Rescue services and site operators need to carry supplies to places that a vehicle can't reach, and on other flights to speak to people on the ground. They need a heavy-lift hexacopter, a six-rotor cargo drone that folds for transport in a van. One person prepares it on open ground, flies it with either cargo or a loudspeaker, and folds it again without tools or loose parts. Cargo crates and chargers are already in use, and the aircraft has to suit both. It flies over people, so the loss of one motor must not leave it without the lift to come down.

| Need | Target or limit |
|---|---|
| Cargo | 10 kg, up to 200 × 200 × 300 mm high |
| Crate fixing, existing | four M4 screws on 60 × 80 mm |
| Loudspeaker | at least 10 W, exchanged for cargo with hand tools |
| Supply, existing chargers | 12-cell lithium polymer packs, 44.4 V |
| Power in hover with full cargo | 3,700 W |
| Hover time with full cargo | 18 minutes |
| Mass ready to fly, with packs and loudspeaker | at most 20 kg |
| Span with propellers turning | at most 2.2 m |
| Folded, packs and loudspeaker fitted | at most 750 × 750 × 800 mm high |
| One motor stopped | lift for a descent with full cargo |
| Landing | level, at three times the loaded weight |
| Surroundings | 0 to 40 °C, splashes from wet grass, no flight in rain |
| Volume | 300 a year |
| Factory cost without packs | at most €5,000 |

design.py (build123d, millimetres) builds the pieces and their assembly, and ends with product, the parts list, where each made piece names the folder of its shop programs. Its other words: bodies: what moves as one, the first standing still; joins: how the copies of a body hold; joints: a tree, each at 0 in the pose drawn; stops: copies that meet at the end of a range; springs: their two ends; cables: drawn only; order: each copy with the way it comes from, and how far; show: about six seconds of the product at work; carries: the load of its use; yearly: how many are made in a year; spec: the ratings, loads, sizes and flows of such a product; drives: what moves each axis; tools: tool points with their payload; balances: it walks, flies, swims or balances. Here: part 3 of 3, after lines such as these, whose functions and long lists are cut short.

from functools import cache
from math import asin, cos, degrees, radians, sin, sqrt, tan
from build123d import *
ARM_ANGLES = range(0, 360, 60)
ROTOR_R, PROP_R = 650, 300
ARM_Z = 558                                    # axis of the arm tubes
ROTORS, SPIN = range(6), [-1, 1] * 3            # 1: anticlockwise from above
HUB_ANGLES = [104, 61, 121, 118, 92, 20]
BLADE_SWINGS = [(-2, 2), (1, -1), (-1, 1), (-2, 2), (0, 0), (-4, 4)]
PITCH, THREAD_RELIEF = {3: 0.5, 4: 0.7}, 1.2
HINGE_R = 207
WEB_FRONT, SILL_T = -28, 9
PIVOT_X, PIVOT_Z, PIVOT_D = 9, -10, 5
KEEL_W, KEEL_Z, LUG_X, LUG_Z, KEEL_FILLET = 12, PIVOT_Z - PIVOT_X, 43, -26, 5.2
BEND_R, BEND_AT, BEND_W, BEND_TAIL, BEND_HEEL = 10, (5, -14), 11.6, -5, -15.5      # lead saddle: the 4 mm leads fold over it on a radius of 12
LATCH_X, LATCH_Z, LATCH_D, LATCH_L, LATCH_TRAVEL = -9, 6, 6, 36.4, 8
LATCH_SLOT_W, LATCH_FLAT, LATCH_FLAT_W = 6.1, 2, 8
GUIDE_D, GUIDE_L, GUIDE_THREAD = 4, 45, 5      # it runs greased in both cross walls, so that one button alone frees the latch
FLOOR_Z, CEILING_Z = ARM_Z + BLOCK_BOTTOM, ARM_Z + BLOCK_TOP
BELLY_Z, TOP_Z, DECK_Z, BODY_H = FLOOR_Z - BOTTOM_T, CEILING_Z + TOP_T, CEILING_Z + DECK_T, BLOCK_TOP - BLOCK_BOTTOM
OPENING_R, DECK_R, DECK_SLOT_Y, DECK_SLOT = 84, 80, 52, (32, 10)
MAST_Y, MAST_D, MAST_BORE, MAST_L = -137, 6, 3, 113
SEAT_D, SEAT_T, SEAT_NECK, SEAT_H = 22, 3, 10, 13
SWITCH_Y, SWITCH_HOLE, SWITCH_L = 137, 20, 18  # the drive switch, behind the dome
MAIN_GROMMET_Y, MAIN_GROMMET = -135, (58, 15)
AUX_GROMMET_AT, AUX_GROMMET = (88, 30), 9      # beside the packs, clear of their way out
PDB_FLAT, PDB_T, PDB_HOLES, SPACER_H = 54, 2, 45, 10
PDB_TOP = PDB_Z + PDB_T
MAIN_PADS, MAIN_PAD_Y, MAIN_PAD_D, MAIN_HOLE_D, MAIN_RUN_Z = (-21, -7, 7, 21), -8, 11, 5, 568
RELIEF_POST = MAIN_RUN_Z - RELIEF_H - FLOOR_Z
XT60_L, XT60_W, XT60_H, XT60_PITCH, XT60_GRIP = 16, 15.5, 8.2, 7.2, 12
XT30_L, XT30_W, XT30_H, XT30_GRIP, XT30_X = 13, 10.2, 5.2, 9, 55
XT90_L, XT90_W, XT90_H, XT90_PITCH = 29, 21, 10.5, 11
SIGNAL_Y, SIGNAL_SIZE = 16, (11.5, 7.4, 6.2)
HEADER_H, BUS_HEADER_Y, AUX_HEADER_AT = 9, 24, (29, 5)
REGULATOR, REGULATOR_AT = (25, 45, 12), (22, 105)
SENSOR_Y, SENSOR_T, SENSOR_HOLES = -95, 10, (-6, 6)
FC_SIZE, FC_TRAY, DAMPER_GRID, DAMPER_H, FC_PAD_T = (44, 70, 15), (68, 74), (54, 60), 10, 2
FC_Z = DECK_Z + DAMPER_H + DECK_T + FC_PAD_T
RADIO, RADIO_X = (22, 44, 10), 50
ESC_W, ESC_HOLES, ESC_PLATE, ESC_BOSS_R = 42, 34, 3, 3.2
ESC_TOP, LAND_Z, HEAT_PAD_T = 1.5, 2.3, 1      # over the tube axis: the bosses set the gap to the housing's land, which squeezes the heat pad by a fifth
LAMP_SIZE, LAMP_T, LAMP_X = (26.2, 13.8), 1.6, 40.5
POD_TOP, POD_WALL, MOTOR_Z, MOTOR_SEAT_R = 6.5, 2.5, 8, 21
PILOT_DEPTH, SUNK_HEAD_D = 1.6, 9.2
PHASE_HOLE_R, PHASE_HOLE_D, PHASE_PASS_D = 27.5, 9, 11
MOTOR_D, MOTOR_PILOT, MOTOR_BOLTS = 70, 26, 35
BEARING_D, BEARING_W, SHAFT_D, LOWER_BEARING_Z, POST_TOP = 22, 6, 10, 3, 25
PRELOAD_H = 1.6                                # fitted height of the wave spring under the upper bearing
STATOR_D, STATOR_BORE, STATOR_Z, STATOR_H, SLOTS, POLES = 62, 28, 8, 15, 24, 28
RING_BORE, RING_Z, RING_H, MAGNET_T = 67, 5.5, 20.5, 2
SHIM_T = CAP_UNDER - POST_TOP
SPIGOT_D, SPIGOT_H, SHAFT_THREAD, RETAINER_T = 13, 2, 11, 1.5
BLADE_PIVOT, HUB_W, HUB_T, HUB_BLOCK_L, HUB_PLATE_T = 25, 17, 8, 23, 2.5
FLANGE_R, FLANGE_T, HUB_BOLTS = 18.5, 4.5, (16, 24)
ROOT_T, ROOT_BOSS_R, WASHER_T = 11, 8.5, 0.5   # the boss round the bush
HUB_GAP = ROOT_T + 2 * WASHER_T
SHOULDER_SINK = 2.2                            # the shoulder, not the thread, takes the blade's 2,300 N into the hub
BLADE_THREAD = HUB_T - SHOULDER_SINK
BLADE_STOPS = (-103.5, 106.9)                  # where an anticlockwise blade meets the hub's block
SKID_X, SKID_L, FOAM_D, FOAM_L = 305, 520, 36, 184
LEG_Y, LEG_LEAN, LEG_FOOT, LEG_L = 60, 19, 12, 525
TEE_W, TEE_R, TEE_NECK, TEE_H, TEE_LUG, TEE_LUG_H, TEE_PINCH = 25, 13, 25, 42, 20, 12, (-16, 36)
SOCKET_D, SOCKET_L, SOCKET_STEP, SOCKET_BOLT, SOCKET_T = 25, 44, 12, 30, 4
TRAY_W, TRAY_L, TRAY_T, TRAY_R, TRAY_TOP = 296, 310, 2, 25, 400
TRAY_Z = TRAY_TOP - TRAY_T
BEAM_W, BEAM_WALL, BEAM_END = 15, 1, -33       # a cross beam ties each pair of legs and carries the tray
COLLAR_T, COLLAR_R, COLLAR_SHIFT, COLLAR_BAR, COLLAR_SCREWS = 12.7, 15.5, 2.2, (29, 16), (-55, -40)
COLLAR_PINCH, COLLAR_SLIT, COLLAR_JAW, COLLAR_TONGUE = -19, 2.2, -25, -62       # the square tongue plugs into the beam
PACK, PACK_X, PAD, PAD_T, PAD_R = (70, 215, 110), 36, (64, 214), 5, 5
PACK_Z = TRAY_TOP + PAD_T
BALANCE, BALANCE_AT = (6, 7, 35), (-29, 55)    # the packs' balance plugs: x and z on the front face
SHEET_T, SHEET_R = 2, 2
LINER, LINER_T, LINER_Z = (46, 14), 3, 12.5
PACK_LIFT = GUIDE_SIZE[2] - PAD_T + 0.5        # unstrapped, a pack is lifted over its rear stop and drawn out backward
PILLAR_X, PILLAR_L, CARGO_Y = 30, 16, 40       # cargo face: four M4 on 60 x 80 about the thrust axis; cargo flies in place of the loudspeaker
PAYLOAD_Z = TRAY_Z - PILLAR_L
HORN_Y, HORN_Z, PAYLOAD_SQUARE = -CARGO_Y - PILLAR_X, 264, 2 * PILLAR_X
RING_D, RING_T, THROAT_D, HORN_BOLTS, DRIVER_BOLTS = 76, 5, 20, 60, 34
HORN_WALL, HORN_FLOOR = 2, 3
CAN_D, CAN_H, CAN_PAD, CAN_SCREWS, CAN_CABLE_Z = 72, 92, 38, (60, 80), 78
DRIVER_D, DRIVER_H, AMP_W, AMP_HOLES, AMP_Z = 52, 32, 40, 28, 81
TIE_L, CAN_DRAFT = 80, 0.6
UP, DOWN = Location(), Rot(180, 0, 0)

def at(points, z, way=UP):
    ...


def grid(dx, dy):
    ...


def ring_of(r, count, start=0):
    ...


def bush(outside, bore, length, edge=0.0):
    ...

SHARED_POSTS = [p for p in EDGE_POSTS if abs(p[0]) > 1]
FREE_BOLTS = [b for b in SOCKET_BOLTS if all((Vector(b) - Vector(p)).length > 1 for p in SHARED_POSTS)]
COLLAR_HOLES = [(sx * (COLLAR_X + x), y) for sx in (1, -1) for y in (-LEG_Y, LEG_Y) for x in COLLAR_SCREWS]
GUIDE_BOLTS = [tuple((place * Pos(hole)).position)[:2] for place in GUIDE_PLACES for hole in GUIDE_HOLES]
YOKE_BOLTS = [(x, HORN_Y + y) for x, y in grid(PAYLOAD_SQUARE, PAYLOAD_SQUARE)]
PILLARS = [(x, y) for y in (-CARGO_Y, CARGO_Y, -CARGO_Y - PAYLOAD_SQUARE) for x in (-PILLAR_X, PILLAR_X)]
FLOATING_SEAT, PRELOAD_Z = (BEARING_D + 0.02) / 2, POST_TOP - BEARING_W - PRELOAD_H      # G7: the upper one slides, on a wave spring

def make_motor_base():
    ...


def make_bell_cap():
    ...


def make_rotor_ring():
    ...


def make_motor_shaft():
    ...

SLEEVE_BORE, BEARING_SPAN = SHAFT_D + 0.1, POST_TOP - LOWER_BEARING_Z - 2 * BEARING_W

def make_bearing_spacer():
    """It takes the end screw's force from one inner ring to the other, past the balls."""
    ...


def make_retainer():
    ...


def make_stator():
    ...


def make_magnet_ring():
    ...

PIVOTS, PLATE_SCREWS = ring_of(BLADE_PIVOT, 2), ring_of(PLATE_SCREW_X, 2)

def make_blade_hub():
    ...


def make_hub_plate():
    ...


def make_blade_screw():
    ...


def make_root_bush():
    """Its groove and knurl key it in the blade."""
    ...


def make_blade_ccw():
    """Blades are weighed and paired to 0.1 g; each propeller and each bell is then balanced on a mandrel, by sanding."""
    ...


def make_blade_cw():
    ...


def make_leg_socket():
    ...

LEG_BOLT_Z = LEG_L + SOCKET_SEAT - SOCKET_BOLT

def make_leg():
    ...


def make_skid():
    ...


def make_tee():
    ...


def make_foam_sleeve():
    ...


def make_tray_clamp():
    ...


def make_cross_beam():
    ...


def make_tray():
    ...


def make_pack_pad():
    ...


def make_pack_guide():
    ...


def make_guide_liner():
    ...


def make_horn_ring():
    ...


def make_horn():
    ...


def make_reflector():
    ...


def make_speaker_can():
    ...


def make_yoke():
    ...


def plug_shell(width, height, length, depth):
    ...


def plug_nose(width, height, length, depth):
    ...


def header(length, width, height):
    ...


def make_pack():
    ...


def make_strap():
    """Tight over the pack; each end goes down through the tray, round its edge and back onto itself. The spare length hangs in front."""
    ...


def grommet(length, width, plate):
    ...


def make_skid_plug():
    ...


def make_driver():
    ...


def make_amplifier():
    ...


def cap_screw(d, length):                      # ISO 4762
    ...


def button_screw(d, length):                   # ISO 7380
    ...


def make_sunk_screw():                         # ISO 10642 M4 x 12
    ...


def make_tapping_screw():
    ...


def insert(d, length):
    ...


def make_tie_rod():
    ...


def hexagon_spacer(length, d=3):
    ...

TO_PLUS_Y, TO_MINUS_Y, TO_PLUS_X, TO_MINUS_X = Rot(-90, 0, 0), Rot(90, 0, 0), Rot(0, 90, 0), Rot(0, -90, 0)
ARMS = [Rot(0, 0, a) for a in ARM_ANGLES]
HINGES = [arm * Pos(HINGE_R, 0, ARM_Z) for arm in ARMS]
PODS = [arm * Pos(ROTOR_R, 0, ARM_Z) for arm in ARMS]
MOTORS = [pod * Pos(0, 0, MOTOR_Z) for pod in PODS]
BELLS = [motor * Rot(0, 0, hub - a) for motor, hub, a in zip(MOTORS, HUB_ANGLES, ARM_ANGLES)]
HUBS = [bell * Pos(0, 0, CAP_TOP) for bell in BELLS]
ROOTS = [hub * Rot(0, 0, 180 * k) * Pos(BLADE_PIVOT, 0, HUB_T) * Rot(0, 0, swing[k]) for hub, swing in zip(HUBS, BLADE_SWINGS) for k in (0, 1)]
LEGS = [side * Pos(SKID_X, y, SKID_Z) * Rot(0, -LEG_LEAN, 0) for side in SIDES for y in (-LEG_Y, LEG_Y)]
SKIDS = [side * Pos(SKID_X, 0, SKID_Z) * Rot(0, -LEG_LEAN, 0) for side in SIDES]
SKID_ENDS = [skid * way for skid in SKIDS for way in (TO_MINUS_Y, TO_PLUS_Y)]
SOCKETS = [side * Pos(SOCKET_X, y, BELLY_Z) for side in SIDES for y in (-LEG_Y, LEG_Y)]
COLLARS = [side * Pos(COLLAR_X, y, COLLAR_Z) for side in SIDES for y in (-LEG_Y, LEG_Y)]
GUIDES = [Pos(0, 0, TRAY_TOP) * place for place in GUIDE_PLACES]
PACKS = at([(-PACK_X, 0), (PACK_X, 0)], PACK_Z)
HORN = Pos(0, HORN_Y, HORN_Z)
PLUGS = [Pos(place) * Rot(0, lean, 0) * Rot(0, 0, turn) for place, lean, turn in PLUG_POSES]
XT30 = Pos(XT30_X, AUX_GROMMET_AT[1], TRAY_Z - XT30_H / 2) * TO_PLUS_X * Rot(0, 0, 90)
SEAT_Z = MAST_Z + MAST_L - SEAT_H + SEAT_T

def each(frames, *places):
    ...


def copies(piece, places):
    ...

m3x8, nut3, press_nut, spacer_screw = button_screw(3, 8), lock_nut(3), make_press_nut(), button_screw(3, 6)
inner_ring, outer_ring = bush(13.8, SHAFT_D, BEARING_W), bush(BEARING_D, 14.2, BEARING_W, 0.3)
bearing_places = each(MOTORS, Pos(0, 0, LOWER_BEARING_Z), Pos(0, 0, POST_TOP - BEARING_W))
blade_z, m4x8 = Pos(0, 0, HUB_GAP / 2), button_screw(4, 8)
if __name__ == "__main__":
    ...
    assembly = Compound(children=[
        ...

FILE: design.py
        *copies(make_motor_base(), MOTORS),  # Motor base
        *copies(make_sunk_screw(), each(PODS, *at(ring_of(MOTOR_BOLTS / 2, 4), LAND_Z + (SUNK_HEAD_D - 8.96) / 2, DOWN))),  # Motor screw
        *copies(make_stator(), each(MOTORS, Pos(0, 0, STATOR_Z))),  # Stator
        *copies(outer_ring, bearing_places),  # Bearing outer ring
        *copies(inner_ring, bearing_places),  # Bearing inner ring
        *copies(bush(BEARING_D - 0.2, 16, PRELOAD_H), each(MOTORS, Pos(0, 0, PRELOAD_Z))),  # Preload spring
        *copies(make_bearing_spacer(), each(BELLS, Pos(0, 0, LOWER_BEARING_Z + BEARING_W))),  # Bearing spacer
        *copies(bush(SPIGOT_D, SLEEVE_BORE, SHIM_T), each(BELLS, Pos(0, 0, POST_TOP))),  # Shim
        *copies(make_bell_cap(), BELLS),  # Bell cap
        *copies(make_rotor_ring(), each(BELLS, Pos(0, 0, RING_Z))),  # Rotor ring
        *copies(make_magnet_ring(), each(BELLS, Pos(0, 0, STATOR_Z - 1.5))),  # Magnet ring
        *copies(make_motor_shaft(), HUBS),  # Motor shaft
        *copies(make_retainer(), each(BELLS, Pos(0, 0, LOWER_BEARING_Z - RETAINER_T))),  # Retainer
        *copies(button_screw(4, 10), each(BELLS, Pos(0, 0, LOWER_BEARING_Z - RETAINER_T) * DOWN)),  # Shaft screw
        *copies(make_blade_hub(), HUBS),  # Blade hub
        *copies(make_hub_plate(), each(HUBS, Pos(0, 0, HUB_T + HUB_GAP))),  # Hub plate
        *copies(cap_screw(3, 10), each(HUBS, *at(grid(*HUB_BOLTS), FLANGE_T))),  # Hub screw
        *copies(m3x8, each(HUBS, *at(PLATE_SCREWS, HUB_T + HUB_GAP + HUB_PLATE_T))),  # Hub plate screw
        *copies(make_blade_screw(), each(ROOTS, Pos(0, 0, -SHOULDER_SINK))),  # Blade screw
        *copies(bush(12, 6.4, WASHER_T), ROOTS),  # Wave washer
        *copies(bush(14, 6.2, WASHER_T), each(ROOTS, Pos(0, 0, HUB_GAP - WASHER_T))),  # Slip washer
        *copies(make_root_bush(), each(ROOTS, blade_z)),  # Root bush
        *copies(make_blade_cw(), [root * blade_z for k, root in enumerate(ROOTS) if k % 4 < 2]),  # Clockwise blade
        *copies(make_blade_ccw(), [root * blade_z for k, root in enumerate(ROOTS) if k % 4 > 1]),  # Anticlockwise blade

        *copies(make_leg_socket(), SOCKETS),  # Leg socket
        *copies(cap_screw(3, 12), at(FREE_BOLTS + SHARED_POSTS, BELLY_Z - SOCKET_T, DOWN)),  # Socket screw
        *copies(nut3, at(FREE_BOLTS, FLOOR_Z)),  # Socket nut
        *copies(make_leg(), each(LEGS, Pos(0, 0, LEG_FOOT))),  # Leg
        *copies(cap_screw(3, 30), each(LEGS, Pos(0, -SOCKET_D / 2, LEG_FOOT + LEG_BOLT_Z) * TO_MINUS_Y)),  # Leg bolt
        *copies(nut3, each(LEGS, Pos(0, SOCKET_D / 2, LEG_FOOT + LEG_BOLT_Z) * TO_PLUS_Y)),  # Leg nut
        *copies(make_tee(), LEGS),  # Tee
        *copies(cap_screw(3, 10), each(LEGS, Pos(TEE_PINCH[0], 1 - KEEL_W / 2, TEE_PINCH[1]) * TO_MINUS_Y)),  # Tee pinch screw
        *copies(cap_screw(3, 30), each(LEGS, Pos(TEE_R, 0, 0) * TO_PLUS_X)),  # Skid bolt
        *copies(nut3, each(LEGS, Pos(-TEE_R, 0, 0) * TO_MINUS_X)),  # Skid nut
        *copies(make_skid(), SKIDS),  # Skid
        *copies(make_foam_sleeve(), each(SKID_ENDS, Pos(0, 0, SKID_L / 2 + 2 - FOAM_L))),  # Foam sleeve
        *copies(make_skid_plug(), each(SKID_ENDS, Pos(0, 0, SKID_L / 2))),  # Skid plug
        *copies(make_tray_clamp(), COLLARS),  # Tray clamp
        *copies(cap_screw(3, 16), each(COLLARS, Pos(COLLAR_PINCH, -COLLAR_BAR[1] / 2, -COLLAR_T / 2) * TO_MINUS_Y)),  # Clamp pinch screw
        *copies(make_cross_beam(), at([(0, -LEG_Y), (0, LEG_Y)], TRAY_Z - BEAM_W / 2)),  # Cross beam
        *copies(cap_screw(3, 20), at(COLLAR_HOLES, TRAY_Z - BEAM_W, DOWN)),  # Tray screw
        *copies(press_nut, at(COLLAR_HOLES, TRAY_TOP)),  # Tray nut
        Pos(0, 0, TRAY_Z) * make_tray(),  # Tray-1
        Pos(*AUX_GROMMET_AT, TRAY_Z) * grommet(AUX_GROMMET, AUX_GROMMET, TRAY_T),  # Tray grommet-1
        XT30 * plug_shell(XT30_W, XT30_H, XT30_L, 6),  # Payload socket-1
        XT30 * plug_nose(XT30_W, XT30_H, XT30_GRIP, 6),  # Payload plug-1
        *copies(make_pack_guide(), GUIDES),  # Pack guide
        *copies(make_guide_liner(), each(GUIDES, Pos(0, 0, LINER_Z) * TO_MINUS_X * Rot(0, 0, 90))),  # Guide liner
        *copies(button_screw(3, 10), at(GUIDE_BOLTS, TRAY_TOP + SHEET_T)),  # Guide screw
        *copies(nut3, at(GUIDE_BOLTS, TRAY_Z, DOWN)),  # Guide nut
        *copies(make_pack_pad(), [Pos(-PACK_X, 0, TRAY_TOP + PAD_T) * Rot(0, 180, 0), Pos(PACK_X, 0, TRAY_TOP)]),  # Pack pad
        *copies(make_pack(), PACKS),  # Battery pack
        *copies(header(*BALANCE), each(PACKS, Pos(BALANCE_AT[0], -(PACK[1] + BALANCE[1]) / 2, BALANCE_AT[1] - BALANCE[2] / 2))),  # Balance plug
        *copies(make_strap(), at([(-PACK_X, 0), (PACK_X, 0)], TRAY_TOP)),  # Strap
        *copies(plug_shell(XT90_W, XT90_H, XT90_L, 10), PLUGS),  # Main plug
        *copies(plug_nose(XT90_W, XT90_H, XT90_L, 10), PLUGS),  # Pack plug

        *copies(hexagon_spacer(PILLAR_L, 4), at(PILLARS, PAYLOAD_Z)),  # Payload pillar
        *copies(m4x8, at(PILLARS, TRAY_TOP)),  # Pillar screw
        Pos(0, HORN_Y, PAYLOAD_Z) * make_yoke(),  # Yoke-1
        *copies(m4x8, at(YOKE_BOLTS, PAYLOAD_Z - SHEET_T, DOWN)),  # Yoke screw
        HORN * make_speaker_can(),  # Speaker housing-1
        *copies(insert(4, 4), [HORN * Pos(0, 0, z) * way * Pos(0, 0, CAN_PAD) for way in (TO_MINUS_X, TO_PLUS_X) for z in CAN_SCREWS]),  # Side insert
        *copies(m4x8, [HORN * Pos(0, 0, z) * way * Pos(0, 0, CAN_PAD + SHEET_T) for way in (TO_MINUS_X, TO_PLUS_X) for z in CAN_SCREWS]),  # Speaker screw
        *copies(insert(3, 4), each([HORN], *at(ring_of(HORN_BOLTS / 2, 4, 45), TIE_L, DOWN))),  # Boss insert
        *copies(make_tie_rod(), each([HORN], *[Rot(0, 0, a) * Pos(HORN_BOLTS / 2, 0, 0) * Rot(0, 0, 30) for a in range(45, 360, 90)])),  # Tie rod
        HORN * Pos(0, 0, AMP_Z) * make_amplifier(),  # Amplifier-1
        *copies(make_tapping_screw(), each([HORN], *at(grid(AMP_HOLES, AMP_HOLES), AMP_Z - 1.6, DOWN))),  # Amplifier screw
        HORN * make_horn_ring(),  # Horn ring-1
        HORN * make_driver(),  # Driver-1
        *copies(button_screw(3, 10), each([HORN], *at(ring_of(DRIVER_BOLTS / 2, 2), -RING_T, DOWN))),  # Driver screw
        HORN * Pos(0, 0, -RING_T) * make_horn(),  # Horn-1
        *copies(cap_screw(3, 12), each([HORN], *at(ring_of(HORN_BOLTS / 2, 4, 45), -RING_T - HORN_FLOOR, DOWN))),  # Horn screw
        HORN * Pos(0, 0, -RING_T) * make_reflector(),  # Reflector-1
    ])


# ================================================================ the product
def point(frame, x=0.0, y=0.0, z=0.0):
    return [round(v, 3) for v in (frame * Pos(x, y, z)).position]


def toward(frame, x, y, z):
    return [round(v, 5) for v in ((frame * Pos(x, y, z)).position - frame.position).normalized()]


def one(name, i=0):
    return f"{name}-{i + 1}"


def some(name, count, i=0):
    """The copies of the i-th set of that many."""
    return [one(name, i * count + k) for k in range(count)]


def blade(i, k):
    return one("Anticlockwise blade" if i % 2 else "Clockwise blade", i // 2 * 2 + k)


def made(name, material, finish, **more):
    return {name: {"folder": name.lower().replace(" ", "_"), "material": material, "finish": finish, **more}}


def bought(what, *names, **more):
    return {name: {"bought": what, **more} for name in names}


def female(d, *spans):
    return [{"male": False, "d": d, "pitch": PITCH[d], "from": list(a), "to": list(b)} for a, b in spans]


def male(d, length):
    return [{"male": True, "d": d, "pitch": PITCH[d], "from": [0, 0, 0], "to": [0, 0, -length]}]


LAMINATE = "phenolic laminate"
PLATE = "aluminium 6061-T6"
TUBE = "aluminium 7075-T6"
FILLED_NYLON = "PA6-GF30"
ALLOY, STRONG_ALLOY, SHEET = "aluminium 6061-T6", "aluminium 7075-T6", "aluminium 5052-H32"
STAINLESS, HARDENED = "stainless steel 303", "stainless steel 420"
CARBON, MATT, PAINT, BRIGHT = "#33353b plastic", "#202126 plastic", "#1b1c20 paint", "stainless steel"
BLACK, GREY, RED = "#1b1c20 anodised", "#33353b anodised", "#c8282a anodised"
DARK, SHINY = {"finish": "blackened steel"}, {"finish": BRIGHT}
BATTERY = "lithium polymer flight pack 12S 44.4 V 15 Ah 25 C with balance plug"
MOTOR_KIT = "frameless outrunner motor 6215, 24 slots, 28 poles, 180 rpm/V, 50 V, 28 A rated, 55 A peak"

pieces = {
    **made("Bottom plate", PLATE, GREY), **made("Top plate", PLATE, GREY), **made("Vent panel", LAMINATE, CARBON),
    **made("Side panel", LAMINATE, CARBON), **made("Deck", LAMINATE, CARBON), **made("Controller tray", LAMINATE, CARBON), **made("Lead clamp", LAMINATE, CARBON),
    **made("Tray", PLATE, GREY),
    **made("Standoff", ALLOY, RED), **made("Dome", "ABS", "#0a0a0d plastic"), **made("Mast foot", ALLOY, BLACK), **made("Mast", TUBE, BLACK),
    **made("Receiver seat", ALLOY, BLACK), **made("Controller pad", "foam", "black foam"), **made("Distribution board", "FR4", "green plastic"),
    **made("Hinge block", STRONG_ALLOY, BLACK), **made("Hinge sleeve", STRONG_ALLOY, BLACK), **made("Pivot pin", HARDENED, BRIGHT),
    **made("Latch bar", HARDENED, BRIGHT, threads=female(3, ((-LATCH_FLAT, 0, 0), (LATCH_D / 2, 0, 0)))),
    **made("Latch guide", STAINLESS, BRIGHT, threads=male(3, GUIDE_THREAD)), **made("Latch spring", "stainless steel 304", BRIGHT),
    **made("Latch button", ALLOY, RED), **made("Arm tube", TUBE, GREY),
    **made("Pod housing", "aluminium A380", PAINT), **made("Pod saddle", ALLOY, BLACK), **made("Pod gasket", "foam", "black foam"),
    **made("Pod cover", FILLED_NYLON, MATT), **made("Lens", "PC", "#38f08c plastic"), **made("Lamp board", "FR4", "green plastic"),
    **made("Motor base", ALLOY, BLACK), **made("Bell cap", ALLOY, BLACK), **made("Rotor ring", "steel C45", PAINT),
    **made("Motor shaft", STAINLESS, BRIGHT), **made("Retainer", STAINLESS, BRIGHT), **made("Bearing spacer", ALLOY, "aluminium"),
    **made("Blade hub", STRONG_ALLOY, BLACK, threads=female(4, *[((x, 0, BLADE_THREAD), (x, 0, 0)) for x in (-BLADE_PIVOT, BLADE_PIVOT)])),
    **made("Hub plate", ALLOY, BLACK), **made("Blade screw", HARDENED, DARK["finish"], threads=male(4, BLADE_THREAD)),
    **made("Clockwise blade", FILLED_NYLON, "#383c48 plastic"), **made("Anticlockwise blade", FILLED_NYLON, "#383c48 plastic"),
    **made("Leg socket", ALLOY, BLACK), **made("Leg", TUBE, BLACK), **made("Skid", TUBE, BLACK), **made("Tee", ALLOY, BLACK),
    **made("Foam sleeve", "foam", "#35373d foam"), **made("Tray clamp", ALLOY, BLACK), **made("Pack guide", SHEET, BLACK), **made("Pack pad", "foam", "black foam"),
    **made("Yoke", SHEET, BLACK), **made("Speaker housing", "ASA", MATT), **made("Horn ring", ALLOY, "aluminium"), **made("Horn", "ASA", MATT),
    **made("Reflector", "ASA", MATT), **made("Guide liner", "foam", "black foam"), **made("Lead saddle", "acetal (POM)", MATT),
    **made("Heat pad", "silicone", "#8fa3b8 rubber"), **made("Root bush", "phosphor bronze", "bronze"), **made("Cross beam", ALLOY, BLACK),
    **made("Lamp heat pad", "silicone", "#8fa3b8 rubber"),

    **bought("ISO7380 M3x6", "Board screw", "Pivot screw", "Sleeve locating screw", "Pod locating screw", **SHINY),
    **bought("ISO7380 M3x8", "Upper standoff screw", "Lower standoff screw", "Upper hinge screw", "Lower hinge screw", "Sensor screw", "Controller screw", "Lead clamp foot screw", **DARK),

    **bought("ISO7380 M3x8", "Hub plate screw", **SHINY), **bought("ISO7380 M3x10", "Button screw", "Driver screw", "Mast foot screw", **SHINY), **bought("ISO7380 M3x10", "Guide screw", **DARK),
    **bought("ISO7380 M3x20", "Lead clamp screw", **SHINY), **bought("ISO10642 M4x12", "Motor screw", **SHINY),
    **bought("ISO7380 M4x8", "Speaker screw", "Pillar screw", "Yoke screw", **DARK), **bought("ISO7380 M4x10", "Shaft screw", **SHINY),
    **bought("ISO4762 M3x8", "Dome screw", **SHINY), **bought("ISO4762 M3x10", "Cover screw", "Tee pinch screw", "Hub screw", **SHINY),
    **bought("ISO4762 M3x12", "Pod clamp screw", "Sleeve pinch screw", "Socket screw", "Horn screw", **SHINY), **bought("ISO4762 M3x16", "Clamp pinch screw", **SHINY),
    **bought("ISO4762 M3x20", "Tray screw", **SHINY), **bought("ISO4762 M3x30", "Leg bolt", "Skid bolt", **SHINY),
    **bought("ISO4026 M3x4", "Mast set screw"), **bought("TAPPING 2.9x9.5", "Amplifier screw"),
    **bought("ISO10511 M3", "Mast foot nut", "Socket nut", "Leg nut", "Skid nut", "Guide nut"),
    **bought("CLINCH M3", "Dome nut", "Tray nut"), **bought("INSERT M3x4", "Boss insert"), **bought("INSERT M4x4", "Side insert"),
    **bought("ISO7089 M3", "Dome washer", "Pivot washer"), **bought("NYLON M5", "Thrust washer"),
    **bought("wave spring 6.4 x 12, 1.3 free, 30 N at 0.5", "Wave washer", material="stainless spring steel 301", finish=BRIGHT),
    **bought("bearing wave spring for a 22 mm bore, 16 inside, 2.8 free, 60 N at 1.6", "Preload spring", material="stainless spring steel 301", finish=BRIGHT, grams=0.8),
    **bought("nylon snap bush for a 19 x 12 hole", "Cable bush", material="PA6", finish=MATT), **bought("nylon snap bush for a 9 mm hole", "Phase bush", material="PA6", finish=MATT),
    **bought("nylon flanged bush 3.2 x 6 x 2, flange 8 x 1", "Mast bush", material="PA6", finish=MATT),
    **bought("aluminium hexagon spacer M3 x 80, male and female", "Tie rod", material=ALLOY, finish="aluminium",
             threads=[*female(3, ((0, 0, 0), (0, 0, 8))), {"male": True, "d": 3, "pitch": PITCH[3], "from": [0, 0, TIE_L], "to": [0, 0, TIE_L + 6]}]),
    **bought("BEARING 6900", "Bearing outer ring", "Bearing inner ring"),
    **bought("precision shim ring 10 x 13 x 1.5", "Shim", material="stainless steel 304", finish=BRIGHT),
    **bought("PTFE washer 6.2 x 14 x 0.5", "Slip washer", material="PTFE", finish="white plastic"),
    **bought("aluminium hexagon spacer M3 x 10", "Board spacer", material=ALLOY, finish="aluminium", threads=female(3, ((0, 0, 0), (0, 0, SPACER_H)))),
    **bought("aluminium hexagon spacer M3 x 25", "Lead clamp spacer", material=ALLOY, finish="aluminium", threads=female(3, ((0, 0, 0), (0, 0, RELIEF_POST)))),
    **bought("aluminium hexagon spacer M4 x 16", "Payload pillar", material=ALLOY, finish=BLACK, threads=female(4, ((0, 0, 0), (0, 0, PILLAR_L)))),
    **bought("hollow silicone damping ball 11 x 10 for 6 mm holes, 0.6 N/mm", "Damper", material="silicone", finish="#3d7fd0 rubber"),
    **bought("oblong grommet 58 x 15", "Main grommet", material="rubber", finish="black rubber"),
    **bought("grommet for a 9 mm hole in 2 mm", "Body grommet", "Tray grommet", material="rubber", finish="black rubber"),
    **bought("tube end plug 20 x 1", "Skid plug", material="rubber", finish="black rubber"),
    **bought("hook-and-loop battery strap 30 x 850", "Strap", material="fabric", finish="#26272b fabric", grams=20),
    **bought(MOTOR_KIT, "Stator", material="copper", finish="copper", grams=190),
    **bought(MOTOR_KIT, "Magnet ring", material="steel", finish="nickel", grams=42),
    **bought("brushless speed controller 80 A 12S, potted, with 12 V lamp output", "Speed controller", finish="#2a4a3a plastic", grams=55),
    **bought("flight controller 5 V 2 W with gyroscopes, accelerometers and barometer", "Flight controller", finish="#d8641e plastic", grams=60),
    **bought("GNSS receiver with compass 5 V 0.3 W", "Satellite receiver", finish=CARBON, grams=25),
    **bought("2.4 GHz command receiver 5 V 0.5 W", "Command receiver", finish=MATT, grams=12),
    **bought("telemetry radio 5 V 1 W", "Telemetry radio", finish=MATT, grams=18),
    **bought("sealed snap-in rocker switch for a 20 mm hole, one contact", "Drive switch", finish="#f0d020 plastic", grams=8),
    **bought("step-down regulator 60 V to 5 V 5 A", "Avionics regulator", finish="aluminium", grams=28),
    **bought("step-down regulator 60 V to 15 V 5 A", "Payload regulator", finish="aluminium", grams=28),
    **bought("Hall current sensor 200 A", "Current sensor", finish="#23489a plastic", grams=18, threads=female(3, *[((x, 0, 0), (x, 0, 7)) for x in SENSOR_HOLES])),
    **bought("XT60PW board socket 30 A, 60 A for a minute", "Arm socket", finish="#f0d020 plastic", grams=4), **bought("XT60 plug 30 A, 60 A for a minute", "Arm plug", finish="#f0d020 plastic", grams=4),
    **bought("XT30 socket 15 A", "Payload socket", finish="#f0d020 plastic", grams=1), **bought("XT30 plug 15 A", "Payload plug", finish="#f0d020 plastic", grams=1),
    **bought("XT90 plug 45 A, 90 A for a minute", "Main plug", finish="#f0e030 plastic", grams=9),
    **bought("XT90-S anti-spark socket 45 A, 90 A for a minute", "Pack plug", finish="#f0e030 plastic", grams=10),
    **bought("JST XH 2-pin side-entry header with its plug", "Signal connector", finish="white plastic", grams=0.5),
    **bought("JST XH 8-pin header with its plug", "Bus connector", finish="white plastic", grams=1.5),
    **bought("JST XH 2-pin header with its plug", "Regulator connector", finish="white plastic", grams=0.5),
    **bought(BATTERY, "Battery pack", finish="#18191c plastic", grams=3500), **bought(BATTERY, "Balance plug", finish="white plastic", grams=2),
    **bought("loudspeaker compression driver 8 ohm 15 W", "Driver", finish="#303236 paint", grams=210, threads=female(3, *[((x, 0, 0), (x, 0, 7)) for x in (-DRIVER_BOLTS / 2, DRIVER_BOLTS / 2)])),
    **bought("amplifier module with radio receiver 15 V 2 A", "Amplifier", finish="green plastic", grams=25),
}

# The gasket only keeps splashes out of the pod's seam: the controller is potted, and what comes in past the tube or the motor leaves by the slots in the cover.
# Latch bar, guide and tongue are greased; the thrust washers stick in their recesses by grease until the pin is in.
bodies, joints, stops, springs, drives, joins, order = {"frame": []}, [], [], [], [], [], []
X, Y, Z = [1, 0, 0], [0, 1, 0], [0, 0, 1]
BACK, FRONT, LEFT, BELOW = Y, [0, -1, 0], [-1, 0, 0], [0, 0, -1]


def put(names, way=None, travel=30, **more):
    step = {"put": [names] if isinstance(names, str) else names, **more}
    return {**step, "from": way, "travel": travel} if way else step


def stowed(i):
    """Hub across the arm, and both blades laid back along it, their broad edges turned clear of the legs."""
    n, turn = i + 1, (ARM_ANGLES[i] + 90 - HUB_ANGLES[i] + 90) % 180 - 90
    first = 90 if (HUB_ANGLES[i] + turn - ARM_ANGLES[i]) % 360 == 90 else -90
    return {f"rotor {n}": turn + 5 * SPIN[i], f"blade {n}a": first - BLADE_SWINGS[i][0], f"blade {n}b": -first - BLADE_SWINGS[i][1]}


for i, (hinge, motor) in enumerate(zip(HINGES, MOTORS)):
    n = i + 1
    out, inward, left, right = toward(hinge, 1, 0, 0), toward(hinge, -1, 0, 0), toward(hinge, 0, 1, 0), toward(hinge, 0, -1, 0)
    c = lambda name: one(name, i)
    s = lambda name, count: some(name, count, i)
    outer, inner = s("Bearing outer ring", 2), s("Bearing inner ring", 2)
    bodies[f"arm {n}"] = [*map(c, ("Hinge sleeve", "Sleeve pinch screw", "Sleeve locating screw", "Arm tube", "Pod housing", "Pod saddle", "Pod locating screw", "Pod gasket",
                                   "Pod cover", "Lens", "Lamp board", "Lamp heat pad", "Heat pad", "Speed controller", "Phase bush", "Motor base", "Preload spring", "Stator")),
                          *s("Thrust washer", 2), *s("Pod clamp screw", 4), *s("Cover screw", 2), *s("Controller screw", 4), *s("Motor screw", 4), *outer]
    bodies[f"latch {n}"] = [c("Latch bar"), c("Latch guide"), *s("Latch button", 2), *s("Button screw", 2)]
    bodies[f"rotor {n}"] = [*map(c, ("Bell cap", "Rotor ring", "Magnet ring", "Motor shaft", "Shim", "Bearing spacer", "Retainer", "Shaft screw", "Blade hub", "Hub plate")),
                            *inner, *s("Hub screw", 4), *s("Hub plate screw", 2), *s("Blade screw", 2), *s("Wave washer", 2), *s("Slip washer", 2)]
    joints += [
        {"name": f"latch {n}", "type": "slide", "on": "frame", "moves": f"latch {n}", "at": point(hinge, LATCH_X, 0, LATCH_Z), "axis": inward, "range": [0, LATCH_TRAVEL]},
        {"name": f"fold {n}", "type": "hinge", "on": "frame", "moves": f"arm {n}", "at": point(hinge, PIVOT_X, 0, PIVOT_Z), "axis": left, "range": [0, 90],
         "after": {f"latch {n}": LATCH_TRAVEL, **stowed(i)}, "holds_by": [c("Latch bar"), c("Hinge sleeve")]},      # latched when out; folded, it hangs by its weight
        {"name": f"rotor {n}", "type": "hinge", "on": f"arm {n}", "moves": f"rotor {n}", "at": point(motor, 0, 0, STATOR_Z + STATOR_H / 2), "axis": Z}]
    stops += [{"joint": f"latch {n}", "at": 0, "between": [c("Latch bar"), c("Hinge sleeve")]},
              {"joint": f"latch {n}", "at": LATCH_TRAVEL, "between": [c("Latch bar"), c("Hinge block")]},
              *[{"joint": f"fold {n}", "at": angle, "between": [c("Hinge sleeve"), c("Hinge block")]} for angle in (0, 90)]]
    for k, tag in enumerate("ab"):
        name, ends = f"blade {n}{tag}", sorted(SPIN[i] * stop - BLADE_SWINGS[i][k] for stop in BLADE_STOPS)
        bodies[name] = [blade(i, k), one("Root bush", 2 * i + k)]
        joins.append([*bodies[name], "overmould"])
        joints.append({"name": name, "type": "hinge", "on": f"rotor {n}", "moves": name, "at": point(ROOTS[2 * i + k], 0, 0, HUB_GAP / 2), "axis": Z,
                       "range": ends, "holds_by": [one("Wave washer", 2 * i + k), blade(i, k)]})
        stops += [{"joint": name, "at": end, "between": [blade(i, k), c("Blade hub")]} for end in ends]
    springs.append({"copy": c("Latch spring"), "from": ["frame", point(hinge, WEB_FRONT, 0, LATCH_Z)], "to": [f"latch {n}", point(hinge, LATCH_X - LATCH_FLAT, 0, LATCH_Z)]})
    drives.append({"joint": f"rotor {n}", "by": [c("Stator"), c("Magnet ring")], "rated": 1.5, "peak": 3, "speed": 6300 * 6, "brake": False})      # 6,300 rpm
    joins += [[c("Arm tube"), c("Hinge sleeve"), "clamp"], [c("Arm tube"), c("Pod saddle"), "clamp"], [c("Stator"), c("Motor base"), "glue"],
              [outer[0], c("Motor base"), "press"], [c("Motor shaft"), c("Bell cap"), "press"], [c("Rotor ring"), c("Bell cap"), "press"], [c("Magnet ring"), c("Rotor ring"), "glue"],
              [c("Arm socket"), "Distribution board-1", "solder"], [c("Signal connector"), "Distribution board-1", "solder"], [c("Arm plug"), c("Arm socket"), "press"],
              [c("Lamp heat pad"), c("Pod housing"), "glue"], [c("Phase bush"), c("Motor base"), "snap"], *[[part, c("Hinge block"), "snap"] for part in s("Cable bush", 2)]]
    order += [
        {"group": f"bell {n}", "steps": [put(c("Bell cap")), put(c("Motor shaft"), Z, 40), put(c("Rotor ring"), BELOW), put(c("Magnet ring"), BELOW), put(c("Shim"), BELOW)]},
        {"group": f"motor {n}", "steps": [put(c("Motor base")), put(c("Phase bush"), BELOW), put([outer[0], inner[0]], BELOW), put(c("Bearing spacer"), Z),
                                          put(c("Preload spring"), Z), put([outer[1], inner[1]], Z), put(c("Stator"), Z), put(f"@bell {n}", Z, 40),
                                          put(c("Retainer"), BELOW), put(c("Shaft screw"), BELOW)]},
        {"group": f"cover {n}", "steps": [put(c("Pod cover")), put(c("Lens"), Z), put(c("Lamp board"), Z), put(c("Pod gasket"), Z)]},
        {"group": f"pod {n}", "steps": [put(c("Pod housing")), put(f"@motor {n}", Z), put(s("Motor screw", 4), BELOW), put(c("Heat pad"), BELOW), put(c("Speed controller"), BELOW),
                                        put(s("Controller screw", 4), BELOW), put(c("Lamp heat pad"), BELOW), put(f"@cover {n}", BELOW), put(s("Cover screw", 2), BELOW, 40)]},
        {"group": f"boom {n}", "steps": [       # the pod's leads go through tube and sleeve with their plugs on
            put(c("Hinge sleeve")), put(c("Arm tube"), out, 50), put(c("Sleeve locating screw"), BELOW), put(c("Sleeve pinch screw"), right), put(f"@pod {n}", out, 55),
            put(c("Pod saddle"), BELOW), put(c("Pod locating screw"), BELOW), put(s("Pod clamp screw", 4), Z, 60), put(s("Thrust washer", 2)[0], right), put(s("Thrust washer", 2)[1], left)]},
        {"group": f"folding arm {n}", "steps": [       # and through the block's bushes, before the two are pinned
            put(c("Hinge block")), put(s("Cable bush", 2)[1], path=[[7 * v for v in inward], [0, 0, 40]]), put(s("Cable bush", 2)[0], inward),
            put(c("Lead saddle"), out), put(f"@boom {n}", out, 40), put(c("Pivot pin"), right, 45), put(c("Pivot washer"), left),
            put(c("Pivot screw"), left), put(c("Latch bar"), left, 45), put(c("Latch spring"), Z), put(c("Latch guide"), inward, 55),
            put(s("Latch button", 2)[0], right), put(s("Latch button", 2)[1], left), put(s("Button screw", 2)[0], right), put(s("Button screw", 2)[1], left)]},
        *[{"group": f"blade {n}{tag}", "steps": [put(one("Root bush", 2 * i + k)), put(blade(i, k), Z)]} for k, tag in enumerate("ab")],
        {"group": f"propeller {n}", "steps": [put(c("Blade hub")), put(s("Wave washer", 2), Z), put([f"@blade {n}{tag}" for tag in "ab"], Z, 40), put(s("Slip washer", 2), Z),
                                              put(c("Hub plate"), Z), put(s("Blade screw", 2), Z), put(s("Hub plate screw", 2), Z)]}]

joins += [*[[nut, "Top plate-1", "press"] for nut in some("Dome nut", 4)], *[[nut, "Tray-1", "press"] for nut in some("Tray nut", 8)],
          *[[part, "Speaker housing-1", "press"] for part in some("Side insert", 4) + some("Boss insert", 4)],
          *[[part, "Distribution board-1", "solder"] for part in ["Bus connector-1", *some("Regulator connector", 2)]],
          ["Payload socket-1", "Tray-1", "glue"], ["Payload plug-1", "Payload socket-1", "press"],
          ["Reflector-1", "Horn-1", "glue"], ["Receiver seat-1", "Mast-1", "glue"], ["Satellite receiver-1", "Receiver seat-1", "glue"], ["Drive switch-1", "Top plate-1", "snap"],
          ["Controller pad-1", "Controller tray-1", "glue"], ["Flight controller-1", "Controller pad-1", "glue"],
          ["Command receiver-1", "Deck-1", "glue"], ["Telemetry radio-1", "Deck-1", "glue"],
          ["Avionics regulator-1", "Bottom plate-1", "glue"], ["Payload regulator-1", "Bottom plate-1", "glue"]]
for k in range(4):
    joins += [[one("Tee", k), one("Leg", k), "clamp"], [one("Tray clamp", k), one("Leg", k), "clamp"],
              [one("Foam sleeve", k), one("Skid", k // 2), "glue"], [one("Skid plug", k), one("Skid", k // 2), "press"]]
joins += [[one("Guide liner", k), one("Pack guide", k), "glue"] for k in range(8)]
for k in range(2):
    joins += [[one("Pack pad", k), "Tray-1", "glue"], [one("Strap", k), one("Battery pack", k), "tie"], [one("Strap", k), "Tray-1", "tie"],
              [one("Pack plug", k), one("Main plug", k), "press"]]
    bodies[f"plug {k + 1}"] = [one("Main plug", k), one("Pack plug", k)]
    joints.append({"name": f"plug {k + 1}", "type": "ball", "on": "frame", "moves": f"plug {k + 1}", "at": point(PLUGS[k], 0, 0, XT90_L), "axis": toward(PLUGS[k], 0, 0, 1),
                   "range": [-5, 5], "slack": True})

order += [
    {"group": "board", "steps": [put("Distribution board-1"), put([*some("Arm socket", 6), *some("Signal connector", 6), "Bus connector-1", *some("Regulator connector", 2)], Z)]},
    {"group": "lid", "steps": [put("Top plate-1"), put(some("Dome nut", 4), BELOW), put("Mast bush-1", Z), put("Mast foot-1", Z), put(some("Mast foot screw", 4), Z, 40),
                               put(some("Mast foot nut", 4), BELOW), put("Mast-1", Z), put("Mast set screw-1", FRONT), put("Receiver seat-1", Z), put("Satellite receiver-1", Z),
                               put("Drive switch-1", Z)]},
    {"group": "avionics", "steps": [put("Deck-1"), put(some("Damper", 4), Z), put("Controller tray-1", Z),
                                    put("Controller pad-1", Z), put(["Flight controller-1", "Command receiver-1", "Telemetry radio-1"], Z)]},
    {"group": "baffle", "steps": [put("Horn ring-1"), put("Driver-1", Z), put(some("Driver screw", 2), BELOW)]},
    {"group": "speaker", "steps": [put("Speaker housing-1"), put(some("Side insert", 2), LEFT), put(some("Side insert", 2, 1), X), put(some("Boss insert", 4), BELOW, 95),
                                   put("Amplifier-1", BELOW, 95), put(some("Amplifier screw", 4), BELOW, 95), put(some("Tie rod", 4), BELOW, 95), put("@baffle", BELOW, 45),
                                   put("Horn-1", BELOW), put(some("Horn screw", 4), BELOW, 100), put("Reflector-1", BELOW, 70)]},
    *[{"group": f"beam {k + 1}", "steps": [put(one("Cross beam", k)), put(one("Tray clamp", k), X, 40), put(one("Tray clamp", 3 - k), LEFT, 40)]} for k in range(2)],
    {"group": "carrier", "steps": [
        put("Tray-1"), put(some("Tray nut", 8), Z), put("Tray grommet-1", Z), put(["@beam 1", "@beam 2"], BELOW), put(some("Tray screw", 8), BELOW),
        put(some("Pack guide", 8), Z), put(some("Guide screw", 16), Z, 40), put(some("Guide nut", 16), BELOW),
        *[put(some("Guide liner", 2, k), toward(GUIDES[2 * k], -1, 0, 0)) for k in range(4)],
        put(some("Payload pillar", 6), BELOW), put(some("Pillar screw", 6), Z), put(some("Pack pad", 2), Z, 40), put("Yoke-1", BELOW), put(some("Yoke screw", 4), BELOW, 90),
        put("@speaker", BELOW, 60), put(some("Speaker screw", 2), LEFT), put(some("Speaker screw", 2, 1), X), put("Payload socket-1", BELOW), put("Payload plug-1", LEFT, 12)]},
    put("Bottom plate-1"), put(["Main grommet-1", "Body grommet-1"], Z), put(some("Standoff", 12), Z), put(some("Lower standoff screw", 8), BELOW),
    put(some("Leg socket", 4), BELOW), put(some("Socket screw", 16), BELOW, 60), put(some("Socket nut", 12), Z, 50),
    put(some("Board spacer", 4), Z, 50), put(some("Board screw", 4), BELOW), put("@board", Z, 50), put(some("Board screw", 4, 1), Z, 50),
    put(["Avionics regulator-1", "Payload regulator-1", *some("Current sensor", 2)], Z, 50), put(some("Sensor screw", 4), BELOW),
    put(some("Lead clamp spacer", 2), Z), put(some("Lead clamp foot screw", 2), BELOW), put("Lead clamp-1", Z), put("Lead clamp-2", Z), put(some("Lead clamp screw", 2), Z),
    put([f"@folding arm {n}" for n in range(1, 7)], Z, 80), put(some("Lower hinge screw", 36), BELOW),
    *[put(one("Arm plug", i), path=[[12 * v for v in toward(arm, 1, 0, 0)], [0, 0, 50]]) for i, arm in enumerate(ARMS)],
    put(["Vent panel-1", *some("Side panel", 5)], Z, 50), put("@lid", Z, 50), put(some("Upper hinge screw", 36), Z), put("@avionics", Z), put(some("Upper standoff screw", 12), Z)]
for side, skid in enumerate(SKIDS):               # the splay of the legs sets the carrier's height, and the skid's bolts clock its tees
    down, near, far = toward(skid, 0, 0, -1), toward(skid, 0, -1, 0), toward(skid, 0, 1, 0)
    s = lambda name: some(name, 2, side)
    order += [put(s("Leg"), down, 200), put(s("Leg bolt"), near, 35), put(s("Leg nut"), far, 15), *[put("@carrier", down, 420)] * (side == 0),
              {"group": f"skid {side + 1}", "steps": [
                  put(one("Skid", side)), *[put(tee, way, 230) for tee, way in zip(s("Tee"), (near, far))], put(s("Skid bolt"), toward(skid, 1, 0, 0), 35), put(s("Skid nut"), toward(skid, -1, 0, 0)),
                  *[put(part, way, 200) for name in ("Skid plug", "Foam sleeve") for part, way in zip(s(name), (near, far))]]}]
for side, skid in enumerate(SKIDS):
    near = toward(skid, 0, -1, 0)
    order += [put(f"@skid {side + 1}", toward(skid, 0, 0, -1), 40), put(some("Tee pinch screw", 2, side), near), put(some("Clamp pinch screw", 2, side), near)]
order += [*[put([one("Battery pack", k), one("Balance plug", k)], path=[[0, 0, PACK_LIFT], [0, 320, 0]]) for k in range(2)], put(some("Strap", 2), in_place="threaded"),
          put(some("Main plug", 2), FRONT, 60), *[put(one("Pack plug", k), toward(plug, 0, 0, -1), 14) for k, plug in enumerate(PLUGS)],
          put("Dome-1", path=[[0, 0, 45], [0, 15, 0], [0, 0, 110]]), put(some("Dome washer", 4), Z), put(some("Dome screw", 4), Z),
          put([f"@propeller {n}" for n in range(1, 7)], Z), put(some("Hub screw", 24), Z)]


PLUS, MINUS = 1, -1                            # on every XT plug the minus pole is on the keyed side, -x


def run(body, corners, radius, frame=UP):
    """Points and directions along straights that are joined by bends of that radius."""
    p = [Vector(point(frame, *corner)) for corner in corners]
    ways = [(b - a).normalized() for a, b in zip(p, p[1:])]
    stations = [(p[0], ways[0])]
    for corner, a, b in zip(p[1:], ways, ways[1:]):
        half = radians(a.get_angle(b)) / 2
        stations.append((corner - a * radius * tan(half), a))
        if half > 0.45:
            stations.append((corner + (b - a).normalized() * radius * (1 / cos(half) - 1), (a + b).normalized()))
        stations.append((corner + b * radius * tan(half), b))
    stations.append((p[-1], ways[-1]))
    kept = [station for station, after in zip(stations, stations[1:]) if (after[0] - station[0]).dot(station[1]) > 0.5] + stations[-1:]
    return [[body, [round(v, 2) for v in place], [round(v, 4) for v in way]] for place, way in kept]


def cable(d, colour, *runs):
    return {"d": d, "finish": f"{colour} rubber", "through": [station for stretch in runs for station in stretch]}


def lead(d, colour, *corners):
    return cable(d, colour, run("frame", corners, 3.2 * d))


def pair(*corners, first=X, then=None):
    """Plus and minus, side by side: the way from minus to plus along the first straight, and after it."""
    across = [first, first, *[then or first] * len(corners)]
    return [lead(1.6, colour, *[Vector(corner) + 1.2 * side * Vector(way) for corner, way in zip(corners, across)]) for side, colour in ((PLUS, "red"), (MINUS, "black"))]


def pole(plug, side, z):
    return point(plug, side * XT90_PITCH / 2, 0, z)


def from_plug(k, side, end, straight, colour, *corners):
    """An 8 AWG lead that leaves one pole of a hanging plug."""
    wire = lead(6, colour, pole(PLUGS[k], side, end * XT90_L), pole(PLUGS[k], side, end * (XT90_L + straight)), *corners)
    wire["through"][0][0] = f"plug {k + 1}"
    return wire


# Supply rails
#   44.4 V (43.1 to 50.4): two like 12S packs in parallel, each -> XT90-S plug -> two 8 AWG leads -> lead clamp -> its current sensor -> distribution board.
#     Either pack fits either plug, and one alone brings the aircraft down. Loaded hover takes 83 A, 42 a plug. The flight controller allows 180 A
#     for a minute, and 330 A, all six drives at their peak, for 2 s: a ninth of the heat of the plugs' one-minute rating.
#     The main circuit has no fuse and the packs no cut-off, for either would drop the aircraft: the flight controller watches the voltage and each
#     pack's current, and lands; the charger watches the cells by the balance plug. The leads lie plus, minus, minus, plus, so that their fields cancel at the compass.
#     Unplugging the packs cuts every drive; the command receiver's motor cut stops them in flight. There is no stop button, brake or encoder.
#     While the drive switch is open, the flight controller blocks all six drives on the ground; in flight it ignores the switch.
#     Once the switch closes, the drives wait for a start command sent after that.
#   44.4 V, 14 A in hover and 55 A at most, to each speed controller: XT60 on the board -> two 12 AWG wires through block, sleeve and tube.
#     Each controller drives its stator by three 14 AWG phase leads, and feeds its lamp board with 12 V, 60 mA.
#   5 V, 5 A: fuse -> avionics regulator -> flight controller, which feeds satellite receiver, command receiver, telemetry radio and current sensors.
#   15 V, 5 A: fuse -> payload regulator -> XT30 under the tray -> amplifier (2 A) -> driver.
# Signals: flight controller -> bus lead -> board -> one pair to each speed controller; the pack voltage comes back on the bus lead.
cables = []
for i, (arm, pod) in enumerate(zip(ARMS, PODS)):
    on_arm, plug_z = f"arm {i + 1}", PDB_TOP + XT60_H / 2
    z = BEND_AT[1] + BEND_R + 2                    # on the lead saddle
    for d, colour, start, y, end_y in ((4, "black", (PDB_FLAT + XT60_GRIP, MINUS * XT60_PITCH / 2, plug_z), -3.6, -7),
                                       (4, "red", (PDB_FLAT + XT60_GRIP, PLUS * XT60_PITCH / 2, plug_z), 0.6, 7),
                                       (2.5, "white", (PDB_FLAT, SIGNAL_Y, PDB_TOP + 3), 4.3, 11.5)):
        side, wide = start[1], 5 * (d < 4)         # a loop of 17 mm of slack under the top plate feeds the fold, which takes 11
        slack = [(78, side, start[2]), (95, 0.75 * side + 0.25 * y, CEILING_Z - 3), (111 + wide, (side + y) / 2, CEILING_Z - 3), (127 + wide, y, ARM_Z + z)]
        cables.append(cable(d, colour, run("frame", [start, *slack, (HINGE_R + BEND_AT[0], y, ARM_Z + z)], 12.5, arm),
                            run(on_arm, [(HINGE_R + 24, y, ARM_Z + z), (ROTOR_R - 90, y, ARM_Z + z), (ROTOR_R - 35, end_y, ARM_Z - 6), (ROTOR_R - ESC_W / 2, end_y, ARM_Z - 6)], 15, arm)))
    for (x, y), z, colour in zip(ring_of(2.1, 3, 180), (-9.5, -4.6, -4.6), ("orange", "blue", "yellow")):
        corner = (x - PHASE_HOLE_R, y, z + PHASE_HOLE_R - x - ESC_W / 2 - 1)
        cables.append(cable(3.6, colour, run(on_arm, [(-ESC_W / 2, y, z), corner, (*corner[:2], MOTOR_Z + STATOR_Z - 2.5)], 11, pod)))
    cables += [cable(1.2, colour, run(on_arm, [(ESC_W / 2, y, -10.6), (LAMP_X, y, -10.6)], 4, pod)) for y, colour in ((-2.5, "red"), (2.5, "black"))]

PACK_FACE, LIVE = -PACK[1] / 2, "#f0503c"
for x, k, side, turn_z, straight in zip(MAIN_PADS, (0, 0, 1, 1), (PLUS, MINUS, MINUS, PLUS), (516, 512, 520, 523), (14, 12, 14, 12)):
    cables.append(from_plug(k, side, 1, straight, "#5a5250" if side == PLUS else "#3a3a3c",
                            (x, MAIN_GROMMET_Y, turn_z), (x, MAIN_GROMMET_Y, MAIN_RUN_Z), (x, MAIN_PAD_Y, MAIN_RUN_Z), (x, MAIN_PAD_Y, PDB_TOP)))
cables += [from_plug(0, PLUS, -1, 28, LIVE, (-97, -165, 388), (-97, -165, 480), (-58, -135, 472), (-58, PACK_FACE, 472)),
           from_plug(0, MINUS, -1, 34, "black", (-104, -164, 380), (-104, -160, 462), (-58, -135, 458), (-58, PACK_FACE, 458)),
           from_plug(1, PLUS, -1, 32, LIVE, (107, -165, 405), (60, -140, 428), (60, PACK_FACE, 428)),
           from_plug(1, MINUS, -1, 24, "black", (102, -131, 423), (60, -130, 446), (60, PACK_FACE, 446))]
for x in (BALANCE_AT[0] - PACK_X, BALANCE_AT[0] + PACK_X):
    y, z = PACK_FACE - BALANCE[1] / 2, PACK_Z + BALANCE_AT[1] - BALANCE[2] / 2
    cables.append(lead(2.4, "#8a4630", (x, y, z), (x, y, z - 7), (x + 12, y - 10, z - 18), (x + 27, y - 10, z - 18), (x + 27, PACK_FACE, z - 18)))

PORT_Z, PORT_Y, DUCT_Z = FC_Z + FC_SIZE[2] / 2, FC_SIZE[1] / 2 - 4.5, CEILING_Z - 4.5
HEADER_TOP, REGULATOR_TOP = PDB_TOP + HEADER_H, FLOOR_Z + REGULATOR[2]
to_port = lambda x: [(x, -DECK_SLOT_Y, DUCT_Z), (x, -DECK_SLOT_Y, PORT_Z), (x, -PORT_Y, PORT_Z)]
OUTLET = (REGULATOR_AT[0] + REGULATOR[0] / 2, REGULATOR_AT[1] - 18, FLOOR_Z + 8)
cables += [
    lead(3, "grey", (0, BUS_HEADER_Y, HEADER_TOP), (0, BUS_HEADER_Y, 568), (11, DECK_SLOT_Y, 568), (11, DECK_SLOT_Y, PORT_Z), (11, PORT_Y, PORT_Z)),
    lead(2.4, "grey", (0, SWITCH_Y, TOP_Z - SWITCH_L), (0, SWITCH_Y, 549), (0, 118, 549), (6.5, 90, 562), (6.5, DECK_SLOT_Y, 562), (6.5, DECK_SLOT_Y, PORT_Z), (6.5, PORT_Y, PORT_Z)),
    *[wire for x, way in ((-AUX_HEADER_AT[0], X), (AUX_HEADER_AT[0], LEFT))
      for wire in pair((x, AUX_HEADER_AT[1], HEADER_TOP), (x, AUX_HEADER_AT[1], 571), (x, 98, 571), (x, 98, REGULATOR_TOP), first=way)],
    *pair((-18, 90, REGULATOR_TOP), (-18, 90, 562), (-9, DECK_SLOT_Y, 562), (-9, DECK_SLOT_Y, PORT_Z), (-9, PORT_Y, PORT_Z)),
    lead(2.4, "black", (0, MAST_Y, SEAT_Z + SEAT_H), (0, MAST_Y, 554), (0, -99, 554), (0, -87, DUCT_Z), (-6.5, -78, DUCT_Z), *to_port(-6.5)),
    *[lead(2.4, "grey", (x, SENSOR_Y + SENSOR_T / 2, DUCT_Z), (x, -72, DUCT_Z), *to_port(port)) for x, port in ((-27, -11.5), (27, 9))],
    *[lead(2.4, "grey", (side * (FC_SIZE[0] / 2 - 4.5), 0, PORT_Z), (side * RADIO_X, 0, PORT_Z), (side * RADIO_X, 0, DECK_Z + RADIO[2])) for side in (-1, 1)],
    *pair(OUTLET, (39, *OUTLET[1:]), (*AUX_GROMMET_AT, OUTLET[2]), (*AUX_GROMMET_AT, 386),
          point(XT30, 0, -9.4, XT30_L + 12), point(XT30, 0, 0, XT30_L + 5), point(XT30, 0, 0, XT30_L), first=Y),
    *pair(point(XT30, 0, 0, -XT30_GRIP), point(XT30, 0, 0, -XT30_GRIP - 10), (10, 10, 376), (0, -15, HORN_Z + CAN_CABLE_Z), (0, HORN_Y + AMP_W / 2, HORN_Z + CAN_CABLE_Z), first=Y, then=LEFT),
    *[lead(1.6, colour, (x, HORN_Y, HORN_Z + AMP_Z - 12), (x, HORN_Y, HORN_Z + DRIVER_H)) for x, colour in ((-5, "red"), (5, "black"))]]

STOW = {joint: value for i in ROTORS for joint, value in stowed(i).items()}
product = {
    "name": "Heavy-lift folding hexacopter",
    "yearly": 300,
    "pieces": pieces, "bodies": bodies, "joins": joins, "joints": joints, "stops": stops, "springs": springs, "drives": drives, "cables": cables, "order": order,
    "tools": [{"on": "Tray-1", "at": [0, 0, PAYLOAD_Z], "payload_kg": 10}],
    "balances": True,
    "carries": [{"on": some("Payload pillar", 4), "newtons": 100}],
    "spec": {"grams": 15500,
             "volts": 44.4, "watts": 3700, "run_hours": 0.3,
             "loads": [{"on": "Blade hub-1", "newtons": 108, "way": Z, "at": point(HUBS[0])},      # full thrust, and a blade's pull at 6,300 rpm
                       {"on": blade(0, 0), "newtons": 2300, "way": toward(ROOTS[0], 1, 0, 0), "at": point(ROOTS[0], 92, 0, HUB_GAP / 2)}]},
    "show": [{"light": True, "seconds": 0.3},
             {"move": {f"rotor {i + 1}": SPIN[i] * 2160 + STOW[f"rotor {i + 1}"] for i in ROTORS}, "seconds": 3.5, "steady": True},
             {"move": {**{joint: value for joint, value in STOW.items() if joint.startswith("blade")}, **{f"latch {i + 1}": LATCH_TRAVEL for i in ROTORS}}, "seconds": 1},
             {"move": {f"fold {i + 1}": 90 for i in ROTORS}, "seconds": 1.5}],
}
